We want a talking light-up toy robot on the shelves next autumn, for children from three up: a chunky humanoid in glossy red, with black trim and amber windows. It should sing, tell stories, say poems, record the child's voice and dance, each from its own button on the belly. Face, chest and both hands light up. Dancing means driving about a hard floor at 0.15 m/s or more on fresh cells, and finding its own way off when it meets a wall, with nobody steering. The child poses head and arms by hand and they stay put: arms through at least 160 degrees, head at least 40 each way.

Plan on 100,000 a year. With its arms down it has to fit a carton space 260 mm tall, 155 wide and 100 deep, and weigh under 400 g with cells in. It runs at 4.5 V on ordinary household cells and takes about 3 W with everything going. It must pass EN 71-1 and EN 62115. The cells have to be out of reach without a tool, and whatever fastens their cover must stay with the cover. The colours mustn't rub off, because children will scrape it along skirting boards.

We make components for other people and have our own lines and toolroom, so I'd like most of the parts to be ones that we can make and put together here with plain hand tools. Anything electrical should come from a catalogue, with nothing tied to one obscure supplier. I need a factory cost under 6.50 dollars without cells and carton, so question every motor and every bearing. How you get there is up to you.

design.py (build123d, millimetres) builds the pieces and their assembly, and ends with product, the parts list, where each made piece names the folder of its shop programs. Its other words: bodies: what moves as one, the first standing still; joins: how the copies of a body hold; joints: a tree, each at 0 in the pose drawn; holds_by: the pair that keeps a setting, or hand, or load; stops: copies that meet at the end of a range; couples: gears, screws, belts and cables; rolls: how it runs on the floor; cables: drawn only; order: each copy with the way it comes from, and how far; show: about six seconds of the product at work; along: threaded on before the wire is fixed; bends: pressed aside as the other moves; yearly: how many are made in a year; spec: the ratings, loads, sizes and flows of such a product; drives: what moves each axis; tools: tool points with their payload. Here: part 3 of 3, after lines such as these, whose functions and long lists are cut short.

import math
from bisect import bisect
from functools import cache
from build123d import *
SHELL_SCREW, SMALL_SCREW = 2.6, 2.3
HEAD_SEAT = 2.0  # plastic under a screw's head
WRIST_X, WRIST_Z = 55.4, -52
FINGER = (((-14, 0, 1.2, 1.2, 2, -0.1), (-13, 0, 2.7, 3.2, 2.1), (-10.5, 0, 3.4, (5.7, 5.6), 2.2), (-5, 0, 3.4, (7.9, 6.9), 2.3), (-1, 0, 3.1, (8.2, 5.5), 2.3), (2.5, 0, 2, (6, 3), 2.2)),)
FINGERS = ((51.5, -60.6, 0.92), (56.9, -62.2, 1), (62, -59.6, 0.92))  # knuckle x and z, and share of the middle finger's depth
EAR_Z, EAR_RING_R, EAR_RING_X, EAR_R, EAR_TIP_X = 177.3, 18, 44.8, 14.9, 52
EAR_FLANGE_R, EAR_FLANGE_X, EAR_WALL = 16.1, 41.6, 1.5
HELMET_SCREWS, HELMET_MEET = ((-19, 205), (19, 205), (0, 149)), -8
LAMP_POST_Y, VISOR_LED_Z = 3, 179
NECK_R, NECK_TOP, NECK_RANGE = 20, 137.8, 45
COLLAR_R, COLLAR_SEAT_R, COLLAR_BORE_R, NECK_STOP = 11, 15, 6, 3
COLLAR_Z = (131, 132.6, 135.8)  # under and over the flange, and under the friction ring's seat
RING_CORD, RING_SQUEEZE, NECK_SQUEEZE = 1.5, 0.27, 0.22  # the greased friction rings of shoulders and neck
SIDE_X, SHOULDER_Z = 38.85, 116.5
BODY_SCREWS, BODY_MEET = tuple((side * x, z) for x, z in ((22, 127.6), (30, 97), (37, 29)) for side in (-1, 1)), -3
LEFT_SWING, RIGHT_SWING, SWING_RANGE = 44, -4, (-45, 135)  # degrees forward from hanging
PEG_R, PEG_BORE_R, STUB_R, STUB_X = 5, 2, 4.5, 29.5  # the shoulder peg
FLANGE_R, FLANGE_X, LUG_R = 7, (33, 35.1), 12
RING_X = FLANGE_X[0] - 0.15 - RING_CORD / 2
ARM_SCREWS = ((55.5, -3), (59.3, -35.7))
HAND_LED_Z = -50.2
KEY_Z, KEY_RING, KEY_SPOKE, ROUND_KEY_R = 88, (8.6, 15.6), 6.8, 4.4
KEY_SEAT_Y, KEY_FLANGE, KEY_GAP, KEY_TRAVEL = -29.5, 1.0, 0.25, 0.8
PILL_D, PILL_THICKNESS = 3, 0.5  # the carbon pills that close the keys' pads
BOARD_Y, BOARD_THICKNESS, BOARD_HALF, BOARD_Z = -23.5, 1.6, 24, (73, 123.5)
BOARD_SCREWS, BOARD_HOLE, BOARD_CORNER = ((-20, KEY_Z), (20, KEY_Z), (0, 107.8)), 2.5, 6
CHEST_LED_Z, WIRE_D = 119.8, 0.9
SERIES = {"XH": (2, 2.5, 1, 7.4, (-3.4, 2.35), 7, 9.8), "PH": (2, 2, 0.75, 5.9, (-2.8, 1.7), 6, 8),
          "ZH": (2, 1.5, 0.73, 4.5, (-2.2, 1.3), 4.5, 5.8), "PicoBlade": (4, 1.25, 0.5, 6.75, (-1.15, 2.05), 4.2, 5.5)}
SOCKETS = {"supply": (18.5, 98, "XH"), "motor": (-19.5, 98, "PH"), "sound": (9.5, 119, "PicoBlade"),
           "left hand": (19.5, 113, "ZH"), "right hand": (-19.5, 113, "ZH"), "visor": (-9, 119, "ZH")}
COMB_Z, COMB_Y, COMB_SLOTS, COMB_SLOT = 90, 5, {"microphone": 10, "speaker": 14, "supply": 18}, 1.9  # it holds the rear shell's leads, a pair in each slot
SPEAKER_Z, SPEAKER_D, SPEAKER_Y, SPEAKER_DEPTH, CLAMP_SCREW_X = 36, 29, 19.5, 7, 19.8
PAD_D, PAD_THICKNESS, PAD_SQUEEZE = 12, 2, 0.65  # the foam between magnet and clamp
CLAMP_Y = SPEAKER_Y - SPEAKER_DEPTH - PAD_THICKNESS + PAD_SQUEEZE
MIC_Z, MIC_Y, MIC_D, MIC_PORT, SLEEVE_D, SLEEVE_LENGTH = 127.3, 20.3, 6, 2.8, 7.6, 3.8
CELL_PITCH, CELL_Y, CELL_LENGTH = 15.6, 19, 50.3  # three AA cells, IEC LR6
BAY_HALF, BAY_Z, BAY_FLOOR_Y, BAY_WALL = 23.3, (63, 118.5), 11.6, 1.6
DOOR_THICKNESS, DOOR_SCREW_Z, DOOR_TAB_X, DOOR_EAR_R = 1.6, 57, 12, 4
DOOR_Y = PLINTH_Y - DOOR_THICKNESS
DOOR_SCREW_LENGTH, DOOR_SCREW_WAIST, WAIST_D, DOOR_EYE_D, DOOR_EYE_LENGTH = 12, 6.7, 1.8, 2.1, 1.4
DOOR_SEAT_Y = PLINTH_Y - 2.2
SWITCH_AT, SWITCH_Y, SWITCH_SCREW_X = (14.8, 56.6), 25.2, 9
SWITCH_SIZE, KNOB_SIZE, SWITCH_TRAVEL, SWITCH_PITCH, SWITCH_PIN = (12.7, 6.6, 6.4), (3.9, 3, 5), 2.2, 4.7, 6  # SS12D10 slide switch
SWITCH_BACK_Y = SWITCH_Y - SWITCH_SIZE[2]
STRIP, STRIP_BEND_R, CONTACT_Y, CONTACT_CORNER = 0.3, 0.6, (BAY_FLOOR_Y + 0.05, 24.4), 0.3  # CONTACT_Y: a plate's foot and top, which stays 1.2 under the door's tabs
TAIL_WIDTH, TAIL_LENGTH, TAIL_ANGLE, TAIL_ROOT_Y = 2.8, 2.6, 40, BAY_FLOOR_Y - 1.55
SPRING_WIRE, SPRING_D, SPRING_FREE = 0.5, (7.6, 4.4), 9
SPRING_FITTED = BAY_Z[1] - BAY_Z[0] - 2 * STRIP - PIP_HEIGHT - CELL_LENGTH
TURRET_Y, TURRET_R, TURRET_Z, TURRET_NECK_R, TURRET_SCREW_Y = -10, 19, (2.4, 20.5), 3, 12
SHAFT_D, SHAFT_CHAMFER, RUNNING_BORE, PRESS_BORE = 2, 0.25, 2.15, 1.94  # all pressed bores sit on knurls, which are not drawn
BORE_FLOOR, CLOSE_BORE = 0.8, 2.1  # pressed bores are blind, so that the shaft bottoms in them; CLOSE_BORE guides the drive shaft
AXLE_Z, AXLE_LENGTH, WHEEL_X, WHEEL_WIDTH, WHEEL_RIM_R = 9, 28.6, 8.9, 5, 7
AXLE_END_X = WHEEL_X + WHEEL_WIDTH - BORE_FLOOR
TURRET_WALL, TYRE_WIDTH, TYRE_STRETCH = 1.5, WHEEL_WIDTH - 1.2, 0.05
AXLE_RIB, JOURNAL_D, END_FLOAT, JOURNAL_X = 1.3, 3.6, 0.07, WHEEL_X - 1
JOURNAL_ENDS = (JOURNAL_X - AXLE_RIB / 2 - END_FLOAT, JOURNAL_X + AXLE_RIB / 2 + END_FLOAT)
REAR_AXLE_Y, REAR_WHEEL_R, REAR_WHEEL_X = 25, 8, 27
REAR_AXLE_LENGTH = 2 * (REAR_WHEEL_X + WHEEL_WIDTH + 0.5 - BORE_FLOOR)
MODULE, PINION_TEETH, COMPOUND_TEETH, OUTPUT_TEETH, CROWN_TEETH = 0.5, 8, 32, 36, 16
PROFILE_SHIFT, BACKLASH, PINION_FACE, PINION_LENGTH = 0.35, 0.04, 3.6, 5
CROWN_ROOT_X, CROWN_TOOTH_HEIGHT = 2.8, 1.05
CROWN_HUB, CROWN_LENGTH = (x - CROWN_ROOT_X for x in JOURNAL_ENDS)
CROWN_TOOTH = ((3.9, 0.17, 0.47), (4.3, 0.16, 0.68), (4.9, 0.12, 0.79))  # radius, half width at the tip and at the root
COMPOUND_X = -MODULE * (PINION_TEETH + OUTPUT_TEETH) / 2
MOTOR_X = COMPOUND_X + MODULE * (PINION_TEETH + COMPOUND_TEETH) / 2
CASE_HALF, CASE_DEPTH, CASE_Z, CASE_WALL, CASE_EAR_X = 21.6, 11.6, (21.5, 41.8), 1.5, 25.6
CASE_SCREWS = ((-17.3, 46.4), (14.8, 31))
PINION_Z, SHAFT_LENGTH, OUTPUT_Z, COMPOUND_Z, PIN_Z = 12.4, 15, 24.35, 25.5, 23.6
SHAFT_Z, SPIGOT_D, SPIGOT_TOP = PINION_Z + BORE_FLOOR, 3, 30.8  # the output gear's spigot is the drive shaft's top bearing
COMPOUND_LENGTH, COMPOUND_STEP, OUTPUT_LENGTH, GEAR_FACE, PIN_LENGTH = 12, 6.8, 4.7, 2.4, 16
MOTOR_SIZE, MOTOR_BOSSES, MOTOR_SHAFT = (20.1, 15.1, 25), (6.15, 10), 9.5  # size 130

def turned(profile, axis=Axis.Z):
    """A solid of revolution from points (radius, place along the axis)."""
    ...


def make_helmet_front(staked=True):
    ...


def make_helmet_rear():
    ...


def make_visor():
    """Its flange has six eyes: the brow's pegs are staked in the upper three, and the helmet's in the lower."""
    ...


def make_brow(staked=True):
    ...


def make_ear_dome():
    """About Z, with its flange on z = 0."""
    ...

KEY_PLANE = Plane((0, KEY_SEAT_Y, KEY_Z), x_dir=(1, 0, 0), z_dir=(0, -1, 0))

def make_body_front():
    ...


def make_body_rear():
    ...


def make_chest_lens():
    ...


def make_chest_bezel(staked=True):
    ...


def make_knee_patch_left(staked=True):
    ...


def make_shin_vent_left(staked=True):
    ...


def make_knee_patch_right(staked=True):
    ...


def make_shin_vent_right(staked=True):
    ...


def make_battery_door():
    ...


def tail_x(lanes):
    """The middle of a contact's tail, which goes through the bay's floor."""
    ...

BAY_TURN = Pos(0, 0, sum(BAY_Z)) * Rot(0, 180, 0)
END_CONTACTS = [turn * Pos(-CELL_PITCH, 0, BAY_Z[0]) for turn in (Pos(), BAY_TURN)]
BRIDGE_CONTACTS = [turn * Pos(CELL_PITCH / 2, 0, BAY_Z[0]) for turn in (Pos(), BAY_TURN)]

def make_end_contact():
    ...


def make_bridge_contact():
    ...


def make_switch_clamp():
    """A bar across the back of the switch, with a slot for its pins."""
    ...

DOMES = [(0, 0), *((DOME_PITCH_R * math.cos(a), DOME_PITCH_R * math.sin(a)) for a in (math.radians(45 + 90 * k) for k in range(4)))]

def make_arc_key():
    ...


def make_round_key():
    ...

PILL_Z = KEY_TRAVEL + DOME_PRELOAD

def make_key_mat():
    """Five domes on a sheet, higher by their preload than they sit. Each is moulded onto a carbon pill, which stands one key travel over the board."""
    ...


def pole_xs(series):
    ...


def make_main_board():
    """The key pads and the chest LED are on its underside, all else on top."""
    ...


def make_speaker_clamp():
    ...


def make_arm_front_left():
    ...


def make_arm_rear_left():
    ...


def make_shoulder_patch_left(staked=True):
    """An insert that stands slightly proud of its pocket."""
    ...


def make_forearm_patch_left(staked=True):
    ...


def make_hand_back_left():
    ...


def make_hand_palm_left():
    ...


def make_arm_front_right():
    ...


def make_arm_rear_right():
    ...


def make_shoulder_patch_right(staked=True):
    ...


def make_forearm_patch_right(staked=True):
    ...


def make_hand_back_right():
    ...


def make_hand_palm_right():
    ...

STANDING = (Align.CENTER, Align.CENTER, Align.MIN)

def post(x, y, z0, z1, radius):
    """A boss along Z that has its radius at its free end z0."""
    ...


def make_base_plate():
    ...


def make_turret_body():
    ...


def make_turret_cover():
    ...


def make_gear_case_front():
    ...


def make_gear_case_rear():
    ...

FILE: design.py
def teeth(count, shift, turn=0):
    """An involute wheel of 20 degrees pressure angle, with a tooth on +X, or turned by a share of its pitch."""
    pressure, pitch = math.radians(20), MODULE * count / 2
    base, root, tip = pitch * math.cos(pressure), pitch + MODULE * (shift - 1.25), pitch + MODULE * (shift + (0.8 if count < 12 else 1))
    involute = lambda r: math.tan(a := math.acos(min(base / r, 1))) - a
    width = lambda r: (MODULE * (math.pi / 2 + 2 * shift * math.tan(pressure)) - BACKLASH) / (2 * pitch) + involute(pitch) - involute(r)
    at = lambda k, r, side: (r * math.cos(a := 2 * math.pi * (k + turn) / count + side * width(r)), r * math.sin(a))
    start, edges = max(base, root + 0.15), []
    for k in range(count):
        for side in (-1, 1):
            edges += [Edge.make_line(at(k, root, side), at(k, start, side)), Edge.make_three_point_arc(*(at(k, r, side) for r in (start, (start + tip) / 2, tip)))]
        edges += [Edge.make_line(at(k, tip, -1), at(k, tip, 1)), Edge.make_line(at(k, root, 1), at(k + 1, root, -1))]
    return Face(Wire.combine(edges, 1e-5)[0])


def bore(diameter, z0, z1):
    """A shaft's hole, with its lead-in at z1."""
    way = math.copysign(0.3, z1 - z0)
    return turned([(0, z0), (diameter / 2, z0), (diameter / 2, z1 - way), (diameter / 2 + 0.3, z1), (0, z1)])


def make_pinion():
    with BuildPart() as pinion:
        extrude(teeth(PINION_TEETH, PROFILE_SHIFT), amount=PINION_FACE, dir=(0, 0, 1))
        with Locations((0, 0, PINION_FACE)):
            Cylinder(2.7, PINION_LENGTH - PINION_FACE, align=STANDING)
        add(bore(PRESS_BORE, BORE_FLOOR, PINION_LENGTH), mode=Mode.SUBTRACT)
    return pinion.part


def make_compound_gear():
    with BuildPart() as gear:
        extrude(teeth(PINION_TEETH, PROFILE_SHIFT), amount=COMPOUND_STEP, dir=(0, 0, 1))
        extrude(Pos(0, 0, COMPOUND_STEP) * teeth(COMPOUND_TEETH, -PROFILE_SHIFT, 0.5), amount=GEAR_FACE, dir=(0, 0, 1))
        add(post(0, 0, COMPOUND_LENGTH, COMPOUND_STEP + GEAR_FACE, 2.3))
        add(bore(RUNNING_BORE, 0, COMPOUND_LENGTH), mode=Mode.SUBTRACT)
    return gear.part


def make_output_gear():
    with BuildPart() as gear:
        extrude(Pos(0, 0, 1.5) * teeth(OUTPUT_TEETH, -PROFILE_SHIFT, 0.5), amount=GEAR_FACE, dir=(0, 0, 1))
        r, top = SPIGOT_D / 2, SPIGOT_TOP - OUTPUT_Z
        add(turned([(0, 0), (4.2, 0), (4.3, 1.5), (2.7, 1.5), (2.6, OUTPUT_LENGTH), (r, OUTPUT_LENGTH), (r, top - 0.3), (r - 0.3, top), (0, top)]))
        add(bore(PRESS_BORE, SHAFT_Z + SHAFT_LENGTH - OUTPUT_Z, 0), mode=Mode.SUBTRACT)
    return gear.part


def make_crown_gear():
    """The roots of its teeth lie on z = 0."""
    with BuildPart() as gear:
        add(turned([(0, 0), (5.05, 0), (5.05, -1.5), (2.8, -1.5), (2.7, -CROWN_HUB), (JOURNAL_D / 2, -CROWN_HUB), (JOURNAL_D / 2, -CROWN_LENGTH), (0, -CROWN_LENGTH)]))
        flanks = [Wire.make_polygon([(r, -root, 0), (r, root, 0), (r, tip, CROWN_TOOTH_HEIGHT), (r, -tip, CROWN_TOOTH_HEIGHT)]) for r, tip, root in CROWN_TOOTH]
        tooth = Solid.make_loft(flanks, ruled=True)
        with PolarLocations(0, CROWN_TEETH, start_angle=180 / CROWN_TEETH):
            add(tooth)
        add(bore(PRESS_BORE, -CROWN_LENGTH, 0), mode=Mode.SUBTRACT)
    return gear.part


def wheel(hole, depth, boss=0):
    """A dished rim with a flange for the tyre at z = 0, and a thrust boss under it."""
    r = WHEEL_RIM_R
    with BuildPart() as rim:
        add(turned([(0, 0), (r + 0.8, 0), (r + 0.8, 1), (r, 1), (r, WHEEL_WIDTH - 1.1), (r - 0.3, WHEEL_WIDTH - 0.2), (r - 1.4, WHEEL_WIDTH - 0.2), (r - 1.5, 1.5), (2.5, 1.5), (2.4, WHEEL_WIDTH), (0, WHEEL_WIDTH)]))
        if boss:
            add(post(0, 0, -boss, 0, 2.7))
        add(bore(hole, depth, -boss), mode=Mode.SUBTRACT)
    return rim.part


def make_drive_wheel():
    return wheel(PRESS_BORE, WHEEL_WIDTH - BORE_FLOOR, WHEEL_X - JOURNAL_ENDS[1])


def make_free_wheel():
    return wheel(RUNNING_BORE, WHEEL_WIDTH)


def make_tyre():
    """Its bore is drawn as moulded; the rim stretches it."""
    inside = WHEEL_RIM_R * (1 - TYRE_STRETCH)
    with BuildPart() as tyre:
        with BuildSketch(Plane.XZ) as band:
            with Locations((inside, 0)):
                Rectangle(AXLE_Z - inside, TYRE_WIDTH, align=Align.MIN)
            fillet(band.vertices().group_by(Axis.X)[-1], 0.6)
        revolve(axis=Axis.Z)
    return tyre.part


def make_rear_wheel():
    r, w = REAR_WHEEL_R, WHEEL_WIDTH
    with BuildPart() as rim:
        add(turned([(0, 0), (2.6, 0), (2.7, 0.5), (r - 0.5, 0.5), (r, 1), (r - 0.05, w), (r - 0.4, w + 0.4), (r - 1.4, w + 0.4), (r - 1.5, 2), (2.5, 2), (2.4, w + 0.5), (0, w + 0.5)]))
        add(bore(PRESS_BORE, w + 0.5 - BORE_FLOOR, 0), mode=Mode.SUBTRACT)
    return rim.part


def shaft(length):
    with BuildPart() as rod:
        Cylinder(SHAFT_D / 2, length, align=STANDING)
        chamfer(rod.edges().filter_by(GeomType.CIRCLE), SHAFT_CHAMFER)
    return rod.part


def make_drive_shaft():
    return shaft(SHAFT_LENGTH)


def make_drive_axle():
    return shaft(AXLE_LENGTH)


def make_rear_axle():
    return shaft(REAR_AXLE_LENGTH)


# ---- Bought parts
def solid_of(profile):
    with BuildPart() as part:
        add(turned(profile))
    return part.part


def tapping_screw(d, length):
    return solid_of([(0, -length), (0.1 * d, -length), (d / 2, 0.8 * d - length), (d / 2, 0), (0.95 * d, 0), (0.95 * d, 0.48 * d), (0.63 * d, 0.83 * d), (0, 0.83 * d)])


def make_door_screw():
    d, length, waist = SHELL_SCREW, DOOR_SCREW_LENGTH, DOOR_SCREW_WAIST
    return solid_of([(0, -length), (0.3 * d, -length), (d / 2, 0.8 - length), (d / 2, -waist), (WAIST_D / 2, -waist), (WAIST_D / 2, 0),
                     (0.95 * d, 0), (0.95 * d, 0.48 * d), (0.63 * d, 0.83 * d), (0, 0.83 * d)])


def make_cell_spring():
    """The cone that its coils lie in, as fitted."""
    foot, tip = (d / 2 for d in SPRING_D)
    return solid_of([(foot - SPRING_WIRE, 0), (foot, 0), (foot, SPRING_WIRE), (tip, SPRING_FITTED), (tip - SPRING_WIRE, SPRING_FITTED), (foot - SPRING_WIRE, SPRING_WIRE)])


def make_carbon_pill():
    return solid_of([(0, 0), (PILL_D / 2, 0), (PILL_D / 2, PILL_THICKNESS), (0, PILL_THICKNESS)])


def o_ring(inside):
    with BuildPart() as ring:
        Torus((inside + RING_CORD) / 2, RING_CORD / 2)
    return ring.part


def led(d, length):
    with BuildPart() as lamp:
        Cylinder(d / 2, length, align=STANDING)
        fillet(lamp.edges().sort_by(Axis.Z)[-1], d / 2 - 0.01)
        Cylinder(d / 2 + 0.4, 1, align=STANDING)
        with Locations((-1.27, 0, -2), (1.27, 0, -2)):
            Box(0.46, 0.46, 4)
    return lamp.part


def make_cell():
    return solid_of([(0, 0), (6.75, 0), (7.15, 0.5), (7.15, 48.6), (6.75, 49.1), (2.55, 49.1), (2.55, CELL_LENGTH), (0, CELL_LENGTH)])


def make_motor_can():
    (wide, thick, long), front, rear = MOTOR_SIZE, MOTOR_BOSSES[0] / 2, MOTOR_BOSSES[1] / 2
    with BuildPart() as can:
        with BuildSketch():
            Circle(wide / 2)
            Rectangle(wide, thick, mode=Mode.INTERSECT)
        extrude(amount=long)
        add(turned([(0, -1.6), (front, -1.6), (front, 1), (rear, 1), (rear, long + 2), (0, long + 2)]))
        with Locations((-7.3, 0, long + 1.5), (7.3, 0, long + 1.5)):  # solder tags
            Box(0.4, 2, 3)
        add(turned([(0, -2), (1.03, -2), (1.03, 2), (6.2, 2), (6.2, 21), (1.03, 21), (1.03, long + 1), (0, long + 1)]), mode=Mode.SUBTRACT)
    return can.part


def make_motor_rotor():
    return solid_of([(0, -MOTOR_SHAFT), (1, -MOTOR_SHAFT), (1, 2.1), (5.9, 2.1), (5.9, 20.9), (1, 20.9), (1, MOTOR_SIZE[2] + 0.8), (0, MOTOR_SIZE[2] + 0.8)])


def make_speaker():
    """Its face lies on z = 0."""
    r = SPEAKER_D / 2
    with BuildPart() as speaker:
        add(turned([(0, 1), (5, 1.6), (r - 1.5, 0.4), (r - 1.5, 0), (r, 0), (r, 1.9), (r - 1, 1.9), (8.5, 4), (6.5, 4), (6.5, SPEAKER_DEPTH), (0, SPEAKER_DEPTH)]))
        with Locations((0, 10.5, 3.2)):  # solder tags
            Box(9, 3, 1.6)
    return speaker.part


def make_speaker_pad():
    return solid_of([(0, 0), (PAD_D / 2, 0), (PAD_D / 2, PAD_THICKNESS), (0, PAD_THICKNESS)])


def make_microphone():
    return solid_of([(0, 0), (MIC_D / 2, 0), (MIC_D / 2, 2.7), (0, 2.7)])


def make_microphone_sleeve():
    r, inside = SLEEVE_D / 2, MIC_D / 2 - 0.15
    return solid_of([(2, 0), (r, 0), (r, SLEEVE_LENGTH), (inside, SLEEVE_LENGTH), (inside, 0.8), (2, 0.8)])


def make_switch_case():
    """Its top lies on z = 0, and its three pins point down."""
    wide, thick, deep = SWITCH_SIZE
    with BuildPart() as case:
        with Locations((0, 0, -deep / 2)):
            Box(wide, thick, deep)
        with Locations([(k * SWITCH_PITCH, 0, -deep - SWITCH_PIN / 2) for k in (-1, 0, 1)]):
            Box(1.3, 0.8, SWITCH_PIN)
        with Locations((0, 0, -1.4)):
            Box(7 + SWITCH_TRAVEL, 4.1, 1.7, mode=Mode.SUBTRACT)
        Box(KNOB_SIZE[0] + 0.1 + SWITCH_TRAVEL, KNOB_SIZE[1] + 0.1, 2, mode=Mode.SUBTRACT)
    return case.part


def make_switch_knob():
    with BuildPart() as knob:
        with Locations((0, 0, -1.4)):
            Box(7, 4, 1.6)
        with Locations((0, 0, KNOB_SIZE[2] / 2 - 0.5)):
            Box(*KNOB_SIZE[:2], KNOB_SIZE[2] + 1)
    return knob.part


def socket(series):
    """A header that stands on z = 0; the slot in its wall keys the plug."""
    hole, wide, (y0, y1), high = SERIES[series][2:6]
    with BuildPart() as header:
        with Locations((0, (y0 + y1) / 2, 0)):
            Box(wide, y1 - y0, high, align=STANDING)
        with Locations((0, (y0 + y1) / 2, 1.5)):
            Box(wide - 1, y1 - y0 - 1, high, align=STANDING, mode=Mode.SUBTRACT)
        with Locations((0, y1 - 0.2, 1.5)):
            Box(1.2, 1, high, align=STANDING, mode=Mode.SUBTRACT)
        with Locations([(x, 0, -1.3) for x in pole_xs(series)]):
            Box(0.66 * hole, 0.66 * hole, 2.6)
    return header.part


def plug(series):
    """In its socket's coordinates; it is 0.06 tight there."""
    wide, (y0, y1), high, mated = SERIES[series][3:]
    with BuildPart() as housing:
        with Locations((0, (y0 + y1) / 2, 1.5)):
            Box(wide - 0.94, y1 - y0 - 0.94, mated - 1.5, align=STANDING)
        with Locations((0, y1 - 0.4, 1.5)):
            Box(1, 0.7, mated - 1.5, align=STANDING)
        with Locations((0, (y0 + y1) / 2, high + 0.4)):
            Box(wide - 0.1, y1 - y0 - 0.1, mated - high - 0.4, align=STANDING)
    return housing.part


# ---- Places
def facing(x, y, z, way):
    """A place whose own Z points along +Y or -Y, with its own Y up."""
    return Plane((x, y, z), x_dir=(-way, 0, 0), z_dir=(0, way, 0)).location


def sideways(x, y, z, way):
    """A place whose own Z points along +X or -X."""
    return Pos(x, y, z) * Rot(0, 90 * way, 0)


def at(place, *point):
    return [round(v, 3) for v in (place * Pos(*point)).position]


ARMS = {"left": (1, Pos(0, 0, SHOULDER_Z) * Rot(-LEFT_SWING, 0, 0)), "right": (-1, Pos(0, 0, SHOULDER_Z) * Rot(-RIGHT_SWING, 0, 0))}
LEFT_ARM, RIGHT_ARM = ARMS["left"][1], ARMS["right"][1]
DRIVE = Pos(0, TURRET_Y, 0)
MOTOR = DRIVE * Pos(MOTOR_X, 0, CASE_Z[1])
BOARD_TOP_Y = BOARD_Y + BOARD_THICKNESS
SWITCH = facing(SWITCH_AT[0], SWITCH_Y, SWITCH_AT[1], 1)
LANES = [turn * Pos(x, CELL_Y, BAY_Z[0] + STRIP) for turn, x in ((Pos(), -CELL_PITCH), (BAY_TURN, 0), (Pos(), CELL_PITCH))]  # at the foot of each cell's spring
MAT = facing(0, BOARD_Y, KEY_Z, -1)
ON_BOARD = {name: facing(x, BOARD_TOP_Y, z, 1) for name, (x, z, series) in SOCKETS.items()}

LAMPS = ("left hand", "right hand", "visor")

if __name__ == "__main__":
    shell_screw, small_screw, short_screw = tapping_screw(SHELL_SCREW, 8), tapping_screw(SMALL_SCREW, 8), tapping_screw(SMALL_SCREW, 7)
    ear_dome, arc_key, pinion, tyre, rear_wheel = make_ear_dome(), make_arc_key(), make_pinion(), make_tyre(), make_rear_wheel()
    end_contact, bridge_contact, cell, cell_spring, pill = make_end_contact(), make_bridge_contact(), make_cell(), make_cell_spring(), make_carbon_pill()
    lamp_socket, lamp_plug = socket("ZH"), plug("ZH")
    large_led, shoulder_ring = led(5, 8.6), o_ring(2 * STUB_R)
    assembly = Compound(children=[
        Pos() * make_body_front(),  # Body front-1
        Pos() * make_body_rear(),  # Body rear-1
        Pos() * make_chest_lens(),  # Chest lens-1
        Pos() * make_chest_bezel(),  # Chest bezel-1
        Pos() * make_knee_patch_left(),  # Knee patch left-1
        Pos() * make_knee_patch_right(),  # Knee patch right-1
        Pos() * make_shin_vent_left(),  # Shin vent left-1
        Pos() * make_shin_vent_right(),  # Shin vent right-1
        Pos() * make_battery_door(),  # Battery door-1
        *[place * end_contact for place in END_CONTACTS],  # End contact
        *[place * bridge_contact for place in BRIDGE_CONTACTS],  # Bridge contact
        *[lane * cell_spring for lane in LANES],  # Cell spring
        *[lane * Pos(0, 0, SPRING_FITTED) * cell for lane in LANES],  # Cell
        SWITCH * make_switch_case(),  # Switch case-1
        SWITCH * Pos(SWITCH_TRAVEL / 2, 0, 0) * make_switch_knob(),  # Switch knob-1
        facing(SWITCH_AT[0], SWITCH_BACK_Y, SWITCH_AT[1], -1) * make_switch_clamp(),  # Switch clamp-1
        facing(0, SPEAKER_Y, SPEAKER_Z, -1) * make_speaker(),  # Speaker-1
        facing(0, SPEAKER_Y - SPEAKER_DEPTH + PAD_SQUEEZE / 2, SPEAKER_Z, -1) * make_speaker_pad(),  # Speaker pad-1
        facing(0, CLAMP_Y, SPEAKER_Z, -1) * make_speaker_clamp(),  # Speaker clamp-1
        facing(0, MIC_Y, MIC_Z, -1) * make_microphone_sleeve(),  # Microphone sleeve-1
        facing(0, MIC_Y - 0.8, MIC_Z, -1) * make_microphone(),  # Microphone-1
        KEY_PLANE.location * make_round_key(),  # Round key-1
        *[KEY_PLANE.location * Rot(0, 0, 90 * k) * arc_key for k in range(4)],  # Arc key
        MAT * make_key_mat(),  # Key mat-1
        *[MAT * Pos(x, y, PILL_Z) * pill for x, y in DOMES],  # Carbon pill
        facing(0, BOARD_Y, KEY_Z, 1) * make_main_board(),  # Main board-1
        facing(0, BOARD_Y, CHEST_LED_Z, -1) * led(3, 5.2),  # Chest LED-1
        ON_BOARD["supply"] * socket("XH"),  # Supply socket-1
        ON_BOARD["supply"] * plug("XH"),  # Supply plug-1
        ON_BOARD["motor"] * socket("PH"),  # Motor socket-1
        ON_BOARD["motor"] * plug("PH"),  # Motor plug-1
        ON_BOARD["sound"] * socket("PicoBlade"),  # Sound socket-1
        ON_BOARD["sound"] * plug("PicoBlade"),  # Sound plug-1
        *[ON_BOARD[name] * lamp_socket for name in LAMPS],  # Socket
        *[ON_BOARD[name] * lamp_plug for name in LAMPS],  # Plug
        Pos() * make_helmet_front(),  # Helmet front-1
        Pos() * make_helmet_rear(),  # Helmet rear-1
        Pos() * make_visor(),  # Visor-1
        Pos() * make_brow(),  # Brow-1
        *[sideways(side * EAR_FLANGE_X, 0, EAR_Z, side) * ear_dome for side in (1, -1)],  # Ear dome
        facing(0, LAMP_POST_Y + 1.5, VISOR_LED_Z, -1) * large_led,  # Visor LED-1
        Pos(0, 0, COLLAR_Z[2] + 0.1 + RING_CORD / 2) * o_ring(2 * COLLAR_SEAT_R),  # Neck ring-1
        LEFT_ARM * make_arm_front_left(),  # Arm front left-1
        LEFT_ARM * make_arm_rear_left(),  # Arm rear left-1
        LEFT_ARM * make_shoulder_patch_left(),  # Shoulder patch left-1
        LEFT_ARM * make_forearm_patch_left(),  # Forearm patch left-1
        LEFT_ARM * make_hand_back_left(),  # Hand back left-1
        LEFT_ARM * make_hand_palm_left(),  # Hand palm left-1
        RIGHT_ARM * make_arm_front_right(),  # Arm front right-1
        RIGHT_ARM * make_arm_rear_right(),  # Arm rear right-1
        RIGHT_ARM * make_shoulder_patch_right(),  # Shoulder patch right-1
        RIGHT_ARM * make_forearm_patch_right(),  # Forearm patch right-1
        RIGHT_ARM * make_hand_back_right(),  # Hand back right-1
        RIGHT_ARM * make_hand_palm_right(),  # Hand palm right-1
        *[arm * Pos(side * WRIST_X, 0, HAND_LED_Z) * Rot(180, 0, 0) * large_led for side, arm in ARMS.values()],  # Hand LED
        *[sideways(side * RING_X, 0, SHOULDER_Z, side) * shoulder_ring for side in (1, -1)],  # Shoulder ring
        DRIVE * make_base_plate(),  # Base plate-1
        DRIVE * make_gear_case_front(),  # Gear case front-1
        DRIVE * make_gear_case_rear(),  # Gear case rear-1
        MOTOR * make_motor_can(),  # Motor-1
        MOTOR * make_motor_rotor(),  # Motor rotor-1
        MOTOR * Pos(0, 0, -MOTOR_SHAFT - BORE_FLOOR) * pinion,  # Pinion-1
        DRIVE * Pos(0, 0, PINION_Z) * pinion,  # Pinion-2
        DRIVE * Pos(COMPOUND_X, 0, COMPOUND_Z) * make_compound_gear(),  # Compound gear-1
        DRIVE * Pos(COMPOUND_X, 0, PIN_Z) * shaft(PIN_LENGTH),  # Gear pin-1
        DRIVE * Pos(0, 0, OUTPUT_Z) * make_output_gear(),  # Output gear-1
        DRIVE * Pos(0, 0, SHAFT_Z) * make_drive_shaft(),  # Drive shaft-1
        DRIVE * make_turret_body(),  # Turret body-1
        DRIVE * make_turret_cover(),  # Turret cover-1
        sideways(AXLE_END_X, TURRET_Y, AXLE_Z, -1) * make_drive_axle(),  # Drive axle-1
        sideways(CROWN_ROOT_X, TURRET_Y, AXLE_Z, -1) * make_crown_gear(),  # Crown gear-1
        sideways(WHEEL_X, TURRET_Y, AXLE_Z, 1) * make_drive_wheel(),  # Drive wheel-1
        sideways(-WHEEL_X, TURRET_Y, AXLE_Z, -1) * make_free_wheel(),  # Free wheel-1
        *[sideways(side * (WHEEL_X + 1), TURRET_Y, AXLE_Z, side) * tyre for side in (1, -1)],  # Tyre
        sideways(-REAR_AXLE_LENGTH / 2, REAR_AXLE_Y, REAR_WHEEL_R, 1) * make_rear_axle(),  # Rear axle-1
        *[sideways(side * REAR_WHEEL_X, REAR_AXLE_Y, REAR_WHEEL_R, side) * rear_wheel for side in (1, -1)],  # Rear wheel
        *[facing(x, BODY_MEET + HEAD_SEAT, z, 1) * shell_screw for x, z in BODY_SCREWS],  # Body screw
        *[facing(x, HELMET_MEET + HEAD_SEAT, z, 1) * shell_screw for x, z in HELMET_SCREWS],  # Helmet screw
        facing(0, DOOR_SEAT_Y, DOOR_SCREW_Z, 1) * make_door_screw(),  # Door screw-1
        *[DRIVE * Pos(side * CASE_EAR_X, 0, CASE_Z[0] + HEAD_SEAT) * shell_screw for side in (1, -1)],  # Drive screw
        *[arm * facing(side * x, HEAD_SEAT, z, 1) * small_screw for side, arm in ARMS.values() for x, z in ARM_SCREWS],  # Arm screw
        *[DRIVE * facing(x, HEAD_SEAT, z, 1) * small_screw for x, z in CASE_SCREWS],  # Case screw
        *[DRIVE * Pos(0, side * TURRET_SCREW_Y, AXLE_Z - HEAD_SEAT) * Rot(180, 0, 0) * small_screw for side in (1, -1)],  # Turret screw
        *[facing(side * CLAMP_SCREW_X, CLAMP_Y - HEAD_SEAT, SPEAKER_Z, -1) * small_screw for side in (1, -1)],  # Clamp screw
        *[facing(x, BOARD_TOP_Y, z, 1) * short_screw for x, z in BOARD_SCREWS],  # Board screw
        *[facing(SWITCH_AT[0] + side * SWITCH_SCREW_X, SWITCH_BACK_Y - HEAD_SEAT, SWITCH_AT[1], -1) * short_screw for side in (1, -1)],  # Switch screw
    ])


# ---- The product
RED, BLACK, AMBER, BLUE, WHITE = "#ea1c12 plastic", "#25191f plastic", "#f2a53c translucent plastic", "#1b50b8 plastic", "white plastic"
KEYS = {"dance key": "Round key-1", "story key": "Arc key-1", "song key": "Arc key-2", "poem key": "Arc key-3", "record key": "Arc key-4"}
X, Y, Z = [1, 0, 0], [0, 1, 0], [0, 0, 1]
BACK_X, BACK_Y, BACK_Z = [-1, 0, 0], [0, -1, 0], [0, 0, -1]


def made(material, finish, *names, **more):
    return {name: {"folder": name.lower().replace(" ", "_"), "material": material, "finish": finish, **more} for name in names}


def both(*names):
    return [f"{name} {side}" for name in names for side in ARMS]


def copies(name, count, first=1):
    return [f"{name}-{k}" for k in range(first, first + count)]


def put(names, way=None, travel=0, **more):
    return {"put": [names] if isinstance(names, str) else names, **({"from": way, "travel": travel} if way else {}), **more}


def arm_copies(side, k):
    return [*(f"{name} {side}-1" for name in ("Arm front", "Arm rear", "Shoulder patch", "Forearm patch", "Hand back", "Hand palm")),
            f"Hand LED-{k}", f"Shoulder ring-{k}", *copies("Arm screw", 2, 2 * k - 1)]


def arm_steps(side, k):
    way, arm = ARMS[side]
    behind, ahead = (list(Vector(at(arm, 0, v, 0)) - Vector(at(arm, 0, 0, 0))) for v in (1, -1))
    return [{"group": f"{side} hand", "steps": [put(f"Hand back {side}-1"), put(f"Hand LED-{k}", behind, 12), put(f"Hand palm {side}-1", behind, 15)]},
            {"group": f"{side} arm", "steps": [
                put(f"Arm front {side}-1"), put([f"Shoulder patch {side}-1", f"Forearm patch {side}-1"], ahead, 25), put(f"@{side} hand", behind, 20),
                put(f"Arm rear {side}-1", behind, 25), put(copies("Arm screw", 2, 2 * k - 1), behind, 30), put(f"Shoulder ring-{k}", [-way, 0, 0], 8)]}]


def lead(name, pole, colour, *points):
    """A wire from one pole of a plug, in half pitches from its middle, through points, which are on the frame unless they name a body."""
    x, z, series = SOCKETS[name]
    start = ["frame", [x + pole * SERIES[series][1] / 2, BOARD_TOP_Y + SERIES[series][-1], z], Y]
    return {"d": WIRE_D, "finish": f"{colour} plastic", "through": [start, *(list(p) if isinstance(p[0], str) else ["frame", *p] for p in points)]}


def in_comb(name, pole, way):
    """A wire's way through its slot of the comb, up or down."""
    return [([COMB_SLOTS[name] + pole * WIRE_D / 2, COMB_Y + 2.5, COMB_Z + way * z], [0, 0, way]) for z in (-3, 3)]


def supply_lead(pole, colour, *end):
    y = -4.5 + 0.5 * pole
    return lead("supply", pole, colour, ([19 + pole, y, 88], BACK_Z), ([2, y, 74], BACK_X), ([-19, y, 90], Z), ([0, y, 107], X), ([17.5 + pole / 2, y + 8, 103], [0.3, 0.6, -1]),
                *in_comb("supply", pole, -1), *end)


def speaker_lead(pole):
    y = 0.5 + 0.5 * pole
    return lead("sound", 2 + pole, "yellow", ([4, y - 8, 115], [-1, 0.5, -0.3]), ([-14, y, 107], [-0.6, 0, -1]), ([-20, y, 90], BACK_Z), ([-8, y, 75], X), ([3, y, 88], Z),
                ([9, y + 3, 102], [1, 0.4, 0]), *in_comb("speaker", pole, -1), ([13 + pole / 2, 3, 75], [-0.4, -0.2, -1]), ([3 + pole / 2, 4, 64], [-0.3, 0.2, -1]),
                ([3 * pole, 8, 53], [0, 0.5, -1]), ([3 * pole, SPEAKER_Y - 4, SPEAKER_Z + 11], [0, 1, -0.7]))


def microphone_lead(pole, colour):
    y = 7 + 0.5 * pole
    return lead("sound", -2 - pole, colour, ([0, y - 16, 119], [-1, 0.6, 0]), ([-15, y - 2, 111], [-0.6, 0.3, -1]), ([-20, y, 92], BACK_Z), ([-14, y, 77], X), ([-8, y, 87], Z),
                ([-3, y, 97], X), ([2, y, 87], BACK_Z), ([6, y, 78], X), *in_comb("microphone", pole, 1),
                ([2 + pole / 2, 8, 112], [-0.2, 0, 1]), ([pole / 2, 8, 122], [0, 0.2, 1]), ([pole, MIC_Y - 3.5, MIC_Z], Y))


def hand_lead(side, pole, colour):
    way, arm = ARMS[side]
    y, origin = 0.55 * pole, Vector(at(arm, 0, 0, 0))
    route = (((38, y, 0), (1, 0, 0)), ((44, y, -0.6), (1, 0, -0.4)), ((49, y, -10), (0.1, 0, -1)), ((50, y, -30), (0, 0, -1)), ((52 + pole, y, -40), (0.5, 0, -1)), ((WRIST_X + 1.27 * pole, 0, HAND_LED_Z + 4), (0.2, 0, -1)))
    return lead(f"{side} hand", pole, colour, ([way * 17 + pole, -2, SHOULDER_Z - 5], [0, 1, 0]), ([way * 21, 4 + y, SHOULDER_Z - 1 + y], [way, -0.3, 0.3]), ([way * 30, y, SHOULDER_Z], [way, 0, 0]),
                *((f"{side} arm", at(arm, way * px, py, pz), list(Vector(at(arm, way * dx, dy, dz)) - origin)) for (px, py, pz), (dx, dy, dz) in route))


POLES = ((1, "red"), (-1, "black"))
PLUS_TAIL, MINUS_TAIL = (at(place, tail_x(1), TAIL_ROOT_Y - 2.7, 2) for place in END_CONTACTS[::-1])
SWITCH_PIN_Y = SWITCH_BACK_Y - SWITCH_PIN
SOCKET_COPIES, PLUG_COPIES = ([*(f"{name} {part.lower()}-1" for name in ("Supply", "Motor", "Sound")), *copies(part, len(LAMPS))] for part in ("Socket", "Plug"))
SPRING_SEATS = dict(zip(copies("Cell spring", len(LANES)), ("End contact-1", "Bridge contact-2", "Bridge contact-1")))

product = {
    "name": "CHAMP talking light-up toy robot",
    "yearly": 100000,
    "pieces": {
        **made("ABS", RED, "Body front", "Body rear", "Battery door", "Helmet rear", "Base plate", *both("Arm front", "Arm rear")),
        **made("ABS", RED, "Helmet front", set=True),
        **made("ABS", BLACK, "Brow", "Chest bezel", *both("Knee patch", "Shin vent", "Shoulder patch", "Forearm patch"), set=True),
        # The lenses and hands are of the transparent grade, MABS, tinted amber
        **made("ABS", AMBER, "Visor", "Chest lens", "Ear dome", *both("Hand back", "Hand palm")),
        **made("ABS", BLUE, "Round key", "Arc key"),
        **made("ABS", "#d8d4c8 plastic", "Gear case front", "Gear case rear", "Speaker clamp", "Switch clamp"),
        **made("ABS", BLACK, "Turret body", "Turret cover"),
        **made("acetal (POM)", WHITE, "Pinion", "Compound gear", "Output gear", "Crown gear", "Drive wheel", "Free wheel"),
        **made("PP", BLACK, "Rear wheel"),
        **made("TPE", "black rubber", "Tyre"),
        **made("silicone", "light grey rubber", "Key mat"),
        **made("cold-heading steel C10C", "nickel", "Drive shaft", "Drive axle", "Rear axle"),
        **made("steel DC01", "nickel", "End contact", "Bridge contact", set=True),
        **made("FR4", "green plastic", "Main board"),
        "Motor": {"bought": "130 brushed DC motor 4.5 V 1.8 W, knurled shaft", "finish": "zinc steel", "material": "steel", "grams": 12},
        "Motor rotor": {"bought": "130 brushed DC motor 4.5 V 1.8 W, knurled shaft", "finish": "copper", "material": "steel", "grams": 5},
        "Switch case": {"bought": "slide switch SS12D10G5 125 V 2 A", "finish": "zinc steel", "material": "steel", "grams": 1.4},
        "Switch knob": {"bought": "slide switch SS12D10G5 125 V 2 A", "finish": "black plastic", "material": "PA6", "grams": 0.2},
        "Speaker": {"bought": "loudspeaker 29 mm 8 ohm 0.5 W", "finish": "zinc steel", "material": "steel", "grams": 6},
        "Speaker pad": {"bought": "self-adhesive foam pad 12 x 2", "finish": "black rubber", "material": "foam", "grams": 0.02},
        "Microphone": {"bought": "electret microphone 6 x 2.7", "finish": "aluminium", "material": "aluminium", "grams": 0.2},
        "Microphone sleeve": {"bought": "rubber boot for 6 mm microphones", "finish": "black rubber", "material": "rubber", "grams": 0.1},
        **{name: {"bought": part, "finish": "white plastic", "material": "PA6", "grams": grams} for name, part, grams in (
            ("Supply socket", "JST B2B-XH-A header 3 A", 0.2), ("Supply plug", "JST XHP-2 plug 3 A", 0.2), ("Motor socket", "JST B2B-PH-K header 2 A", 0.1), ("Motor plug", "JST PHR-2 plug 2 A", 0.1),
            ("Sound socket", "Molex PicoBlade 53047-0410 header 1 A", 0.1), ("Sound plug", "Molex PicoBlade 51021-0400 plug 1 A", 0.1),
            ("Socket", "JST B2B-ZR header 1 A", 0.06), ("Plug", "JST ZHR-2 plug 1 A", 0.05))},
        "Carbon pill": {"bought": f"conductive carbon keypad pill {PILL_D} x {PILL_THICKNESS}", "finish": "black rubber", "material": "silicone", "grams": 0.005},
        "Cell spring": {"bought": f"conical AA battery spring, nickel-plated wire {SPRING_WIRE}, 3 active coils, free length {SPRING_FREE}",
                        "finish": "nickel", "material": "spring steel", "grams": 0.13},
        "Cell": {"bought": "CELL AA"},
        "Chest LED": {"bought": "LED 3", "finish": "green plastic"},
        "Visor LED": {"bought": "LED 5"},
        "Hand LED": {"bought": "LED 5"},
        "Neck ring": {"bought": "ORING 30x1.5"},
        "Shoulder ring": {"bought": "ORING 9x1.5"},
        "Gear pin": {"bought": "ISO2338 2x16"},
        **{name: {"bought": "TAPPING 2.6x8"} for name in ("Body screw", "Helmet screw", "Drive screw")},
        "Door screw": {"bought": f"captive thread-forming pan-head screw {SHELL_SCREW}x{DOOR_SCREW_LENGTH}, waist {WAIST_D}", "finish": "zinc steel", "material": "steel", "grams": 0.6,
                       "threads": [{"male": True, "d": SHELL_SCREW, "pitch": -1.17, "from": [0, 0, -DOOR_SCREW_WAIST], "to": [0, 0, -DOOR_SCREW_LENGTH]}]},
        **{name: {"bought": "TAPPING 2.3x8"} for name in ("Arm screw", "Case screw", "Turret screw", "Clamp screw")},
        **{name: {"bought": "TAPPING 2.3x7"} for name in ("Board screw", "Switch screw")},
    },
    "bodies": {
        "frame": ["Body front-1"],
        "head": ["Helmet front-1", "Helmet rear-1", "Visor-1", "Brow-1", *copies("Ear dome", 2), "Visor LED-1", "Neck ring-1", *copies("Helmet screw", 3)],
        "left arm": arm_copies("left", 1),
        "right arm": arm_copies("right", 2),
        **{name: [copy] for name, copy in KEYS.items()},
        "switch knob": ["Switch knob-1"],
        "turret": ["Turret body-1", "Turret cover-1", *copies("Turret screw", 2)],
        "drive axle": ["Drive axle-1", "Crown gear-1", "Drive wheel-1", "Tyre-1"],
        "free wheel": ["Free wheel-1", "Tyre-2"],
        "drive shaft": ["Drive shaft-1", "Output gear-1", "Pinion-2"],
        "compound gear": ["Compound gear-1"],
        "rotor": ["Motor rotor-1", "Pinion-1"],
        "rear axle": ["Rear axle-1", *copies("Rear wheel", 2)],
    },
    "joins": [
        ["Brow-1", "Visor-1", "stake"], ["Helmet front-1", "Visor-1", "stake"], ["Chest bezel-1", "Chest lens-1", "stake"],
        *([f"{name}-1", "Body front-1", "stake"] for name in both("Knee patch", "Shin vent")),
        *([f"{name} {side}-1", f"Arm front {side}-1", "stake"] for name in ("Shoulder patch", "Forearm patch") for side in ARMS),
        *([f"Hand back {side}-1", f"Hand palm {side}-1", "glue"] for side in ARMS),
        ["Visor LED-1", "Helmet rear-1", "glue"], ["Speaker pad-1", "Speaker-1", "glue"],
        *([spring, plate, "solder"] for spring, plate in SPRING_SEATS.items()), *(["Key mat-1", name, "overmould"] for name in copies("Carbon pill", len(DOMES))),
        ["Microphone sleeve-1", "Body rear-1", "press"], ["Microphone-1", "Microphone sleeve-1", "press"],
        ["Chest LED-1", "Main board-1", "solder"], *([name, "Main board-1", "solder"] for name in SOCKET_COPIES),
        # A plug holds by the friction of its contacts and by a ramp, and pulls out by hand
        *([*mates, "press"] for mates in zip(PLUG_COPIES, SOCKET_COPIES)),
        ["Pinion-1", "Motor rotor-1", "press"], ["Pinion-2", "Drive shaft-1", "press"], ["Output gear-1", "Drive shaft-1", "press"],
        ["Crown gear-1", "Drive axle-1", "press"], ["Drive wheel-1", "Drive axle-1", "press"],
        ["Tyre-1", "Drive wheel-1", "press"], ["Tyre-2", "Free wheel-1", "press"], *([name, "Rear axle-1", "press"] for name in copies("Rear wheel", 2)),
    ],
    "joints": [
        {"name": "neck", "type": "hinge", "on": "frame", "moves": "head", "at": [0, 0, NECK_TOP], "axis": Z, "range": [-NECK_RANGE, NECK_RANGE], "holds_by": ["Neck ring-1", "Body front-1"]},
        *({"name": f"{side} shoulder", "type": "hinge", "on": "frame", "moves": f"{side} arm", "at": [way * (FLANGE_X[1] + SIDE_X) / 2, 0, SHOULDER_Z], "axis": BACK_X,
           "range": [end - swing for end in SWING_RANGE], "holds_by": [f"Shoulder ring-{k}", "Body front-1"]}
          for side, way, swing, k in (("left", 1, LEFT_SWING, 1), ("right", -1, RIGHT_SWING, 2))),
        *({"name": name, "type": "slide", "on": "frame", "moves": name, "at": [x, KEY_SEAT_Y, KEY_Z + z], "axis": Y, "range": [0, KEY_TRAVEL]} for name, (x, z) in zip(KEYS, DOMES)),
        {"name": "power switch", "type": "slide", "on": "frame", "moves": "switch knob", "at": at(SWITCH, 0, 0, 0), "axis": X, "range": [0, SWITCH_TRAVEL]},
        {"name": "turret", "type": "hinge", "on": "frame", "moves": "turret", "at": at(DRIVE, 0, 0, CASE_Z[0] + 1), "axis": Z},
        {"name": "drive axle", "type": "hinge", "on": "turret", "moves": "drive axle", "at": at(DRIVE, 0, 0, AXLE_Z), "axis": X},
        {"name": "free wheel", "type": "hinge", "on": "turret", "moves": "free wheel", "at": at(DRIVE, -WHEEL_X - WHEEL_WIDTH / 2, 0, AXLE_Z), "axis": X},
        {"name": "drive shaft", "type": "hinge", "on": "turret", "moves": "drive shaft", "at": at(DRIVE, 0, 0, TURRET_Z[1]), "axis": Z},
        {"name": "compound gear", "type": "hinge", "on": "frame", "moves": "compound gear", "at": at(DRIVE, COMPOUND_X, 0, COMPOUND_Z + 6), "axis": Z},
        {"name": "rotor", "type": "hinge", "on": "frame", "moves": "rotor", "at": at(MOTOR, 0, 0, 0), "axis": Z},
        {"name": "rear axle", "type": "hinge", "on": "frame", "moves": "rear axle", "at": [0, REAR_AXLE_Y, REAR_WHEEL_R], "axis": X},
    ],
    "stops": [
        *({"joint": "neck", "at": end, "between": ["Helmet front-1", "Body front-1"]} for end in (-NECK_RANGE, NECK_RANGE)),
        *({"joint": f"{side} shoulder", "at": end - swing, "between": [f"Arm {shell} {side}-1", "Body front-1"]}
          for side, swing in (("left", LEFT_SWING), ("right", RIGHT_SWING)) for end, shell in zip(SWING_RANGE, ("front", "rear"))),
        *({"joint": name, "at": 0, "between": [copy, "Body front-1"]} for name, copy in KEYS.items()),
        *({"joint": "power switch", "at": end, "between": ["Switch knob-1", "Switch case-1"]} for end in (0, SWITCH_TRAVEL)),
    ],
    "couples": [
        {"follows": "drive shaft", "drive": "drive axle", "ratio": -CROWN_TEETH / PINION_TEETH, "between": ["Pinion-2", "Crown gear-1"]},
        {"follows": "compound gear", "drive": "drive shaft", "ratio": -OUTPUT_TEETH / PINION_TEETH, "between": ["Compound gear-1", "Output gear-1"]},
        {"follows": "rotor", "drive": "compound gear", "ratio": -COMPOUND_TEETH / PINION_TEETH, "between": ["Pinion-1", "Compound gear-1"]},
    ],
    # 7,000 rpm and 1 mN m at the motor, 36:1 at about 60%: 194 rpm and 20 mN m at the wheels, 0.18 m/s
    # The driven wheel lies on the crown gear's side, so that its push F and the shaft's torque both swivel the turret: (11.8 + 4.5 / 0.8) F.
    # That is 3.3 mN m running free (0.19 N) and 15 at a wall (0.87 N of grip). Under 2 N the dry thrust ring holds 7.7 (mu 0.35), and with neck
    # and tyres 9.6 at the wall; at mu 0.15 it holds 4.3 with the tyres. It bears 23 mN m of tilt, where the grip gives 19. The shafts run in grease.
    "drives": [{"joint": "drive axle", "by": ["Motor-1", "Motor rotor-1"], "rated": 0.02, "peak": 0.06, "speed": 1166}],
    # The hands are lamp covers, and carry nothing
    "tools": [{"on": f"Hand back {side}-1", "at": at(arm, way * FINGERS[1][0], 0, FINGERS[1][1] + FINGER[0][0][0]), "payload_kg": 0} for side, (way, arm) in ARMS.items()],
    "rolls": {"along": BACK_Y, "wheels": [["drive axle", "Tyre-1"], ["free wheel", "Tyre-2"], ["rear axle", "Rear wheel-1"]], "driven_by": "drive axle"},
    "bends": [["Key mat-1", copy] for copy in KEYS.values()],
    # Cell rail: three AA cells, 4.5 V, 0.8 A at most in use, through the slide switch, which cuts everything, to the supply plug.
    # On the board, Q2 blocks reversed cells, and F1 (self-resetting, holds 1.1 A) trips on a short.
    # Logic rail: regulator U3, 3.3 V, 30 mA, for controller U1, sound memory U2 and microphone amplifier U4.
    # Motor, 0.4 A, and 1.0 A stalled in this circuit (1.3 A on a stiff 4.5 V): MOSFET Q1 with flyback diode D1, motor plug. U1 reads its current
    # at shunt R11 and cuts it after 0.3 s over 0.6 A; behind that, F2 (self-resetting, holds 0.5 A, trips by 1 A) lies in the motor's branch alone.
    # Speaker, 0.3 A in pulses: transistor Q3 and resistor R9 behind U1, sound plug. Microphone: filtered bias from the logic rail and U4, sound plug.
    # Visor and hand LEDs, 15 mA each: transistors Q4 to Q6 and resistors, their plugs. Chest LED and five keys: on the board. All wires are 28 AWG.
    # The rear shell's leads are set in its comb with hot melt. From there they have 120 or more to their two plugs, so that the shell lies open
    # beside the front half while they are plugged; as it is shut, their slack is folded between its fences.
    "cables": [
        {"d": WIRE_D, "finish": "red plastic", "through": [
            ["frame", PLUS_TAIL, [0, -1, -1]], ["frame", [21.8, 3.5, 106], BACK_Z], ["frame", [21.8, 3.5, 68], BACK_Z],
            ["frame", [SWITCH_AT[0] + SWITCH_PITCH, SWITCH_PIN_Y, SWITCH_AT[1]], Y]]},
        supply_lead(1, "red", ([17, 5.5, 66], BACK_Z), ([SWITCH_AT[0], SWITCH_PIN_Y, SWITCH_AT[1]], Y)),
        supply_lead(-1, "black", ([6, 8.5, 72], BACK_X), ([-13, 4, 72], [-1, -0.3, 0]), (MINUS_TAIL, [0, 1, -1])),
        *(lead("motor", pole, colour, ([-14 + 3 * pole, -9, 88], [0.6, 0, -1]), (at(MOTOR, 7.3 * pole, 0, MOTOR_SIZE[2] + 3), BACK_Z)) for pole, colour in POLES),
        *(speaker_lead(pole) for pole in (1, -1)),
        *(microphone_lead(pole, colour) for pole, colour in POLES),
        *(lead("visor", pole, colour, ([-6 + pole, -5, 121], [0.5, 1, 0.5]), ([1 + pole * 0.6, 0, 130], Z), ("head", [2 + pole * 0.6, 0, 138], [0.3, 0, 1]), ("head", [7.5 + pole * 0.6, 4, 150], Z),
               ("head", [pole * 0.55, 12, 170], Z), ("head", [pole * 0.55, 12, 175.5], Z), ("head", [pole * 1.27, LAMP_POST_Y + 5.5, VISOR_LED_Z], BACK_Y)) for pole, colour in POLES),
        *(hand_lead(side, pole, colour) for side in ARMS for pole, colour in POLES),
    ],
    "order": [
        {"group": "wheels", "steps": [put("Drive axle-1"), put("Drive wheel-1", X, 10), put("Crown gear-1", BACK_X, 28), put("Tyre-1", X, 8), put("Free wheel-1", BACK_X, 10), put("Tyre-2", BACK_X, 8)]},
        {"group": "shaft", "steps": [put("Drive shaft-1"), put("Pinion-2", BACK_Z, 8)]},
        {"group": "turret", "steps": [put("Turret body-1"), put("@shaft", BACK_Z, 25), put("Output gear-1", Z, 10), put("@wheels", BACK_Z, 14), put("Turret cover-1", BACK_Z, 14), put(copies("Turret screw", 2), BACK_Z, 16)]},
        {"group": "motor", "steps": [put(["Motor-1", "Motor rotor-1"]), put("Pinion-1", BACK_Z, 8)]},
        {"group": "compound", "steps": [put("Gear pin-1"), put("Compound gear-1", Z, 16)]},
        {"group": "gear train", "steps": [put("@turret"), put("@compound", BACK_X, 6), put("@motor", Z, 10)]},
        {"group": "gearbox", "steps": [put("Gear case front-1"), put("@gear train", Y, 35), put("Gear case rear-1", Y, 20), put(copies("Case screw", 2), Y, 20)]},
        {"group": "base", "steps": [put("Base plate-1"), put("Rear axle-1", X, 75), put("Rear wheel-1", X, 25), put("Rear wheel-2", BACK_X, 25), put("@gearbox", Z, 25), put(copies("Drive screw", 2), Z, 15)]},
        *arm_steps("left", 1),
        *arm_steps("right", 2),
        {"group": "helmet rear", "steps": [put("Helmet rear-1"), put("Visor LED-1", BACK_Y, 15)]},
        {"group": "head", "steps": [put("Helmet front-1"), put("Visor-1", Y, 50), put("Brow-1", BACK_Y, 35), put(copies("Ear dome", 2), Y, 22), put("@helmet rear", Y, 30),
                                    put(copies("Helmet screw", 3), Y, 60), put("Neck ring-1", BACK_Z, 10)]},
        {"group": "microphone", "steps": [put("Microphone sleeve-1"), put("Microphone-1", BACK_Y, 6)]},
        *({"group": f"sprung contact {k}", "steps": [put(plate), put(spring, way, 6)]} for k, ((spring, plate), way) in enumerate(zip(SPRING_SEATS.items(), (Z, BACK_Z, Z)), 1)),
        {"group": "body rear", "steps": [
            put("Body rear-1"), put("End contact-2", Y, 25), *(put(f"@sprung contact {k + 1}", Y, 25) for k in range(len(LANES))),
            put(["Switch case-1", "Switch knob-1"], BACK_Y, 40), put("Switch clamp-1", BACK_Y, 30), put(copies("Switch screw", 2), BACK_Y, 30), put("@microphone", BACK_Y, 30),
            put("Speaker-1", BACK_Y, 30), put("Speaker pad-1", BACK_Y, 25), put("Speaker clamp-1", BACK_Y, 25), put(copies("Clamp screw", 2), BACK_Y, 25)]},
        {"group": "board", "steps": [put("Main board-1"), put("Chest LED-1", BACK_Y, 8), put(SOCKET_COPIES, Y, 8)]},
        {"group": "key mat", "steps": [put("Key mat-1"), put(copies("Carbon pill", len(DOMES)), Y, 4)]},
        put("Body front-1"), put("Chest lens-1", Y, 45), put("Chest bezel-1", BACK_Y, 25), put([f"{name}-1" for name in both("Knee patch", "Shin vent")], BACK_Y, 30),
        put(list(KEYS.values()), Y, 45), put("@key mat", Y, 35), put("@board", Y, 35), put(copies("Board screw", 3), Y, 35),
        put("@base", Y, 55), put("@head", Y, 30), put("@left arm", Y, 30), put("@right arm", Y, 30), put(PLUG_COPIES, Y, 10),
        put("@body rear", Y, 50), put(copies("Body screw", len(BODY_SCREWS)), Y, 50), put(copies("Cell", 3), Y, 25),
        put("Battery door-1", [0, 0.4, -1], 8, turn={"at": [0, DOOR_Y + 0.8, BAY_Z[1] + BAY_WALL], "axis": X, "angle": 15}), put("Door screw-1", Y, 18),
    ],
    # Neck and arms are posed by hand; the motor only rolls the robot and swivels the turret
    "show": [
        {"move": {"power switch": SWITCH_TRAVEL}, "seconds": 0.3},
        {"move": {"dance key": KEY_TRAVEL}, "seconds": 0.3},
        {"move": {"dance key": 0}, "light": True, "seconds": 0.3},
        {"move": {"left shoulder": 80, "right shoulder": 95, "neck": 40}, "light": True, "seconds": 1.2},
        {"move": {"drive axle": 720, "neck": -40}, "light": True, "seconds": 1.5, "steady": True},
        {"move": {"turret": 180, "left shoulder": -30, "right shoulder": 125, "neck": 0}, "light": True, "seconds": 1.2},
        {"move": {"turret": 360, "left shoulder": 0, "right shoulder": 0}, "light": True, "seconds": 1.2},
    ],
    "spec": {"size": [136, None, 230], "grams": 330, "volts": 4.5, "watts": 3},
}
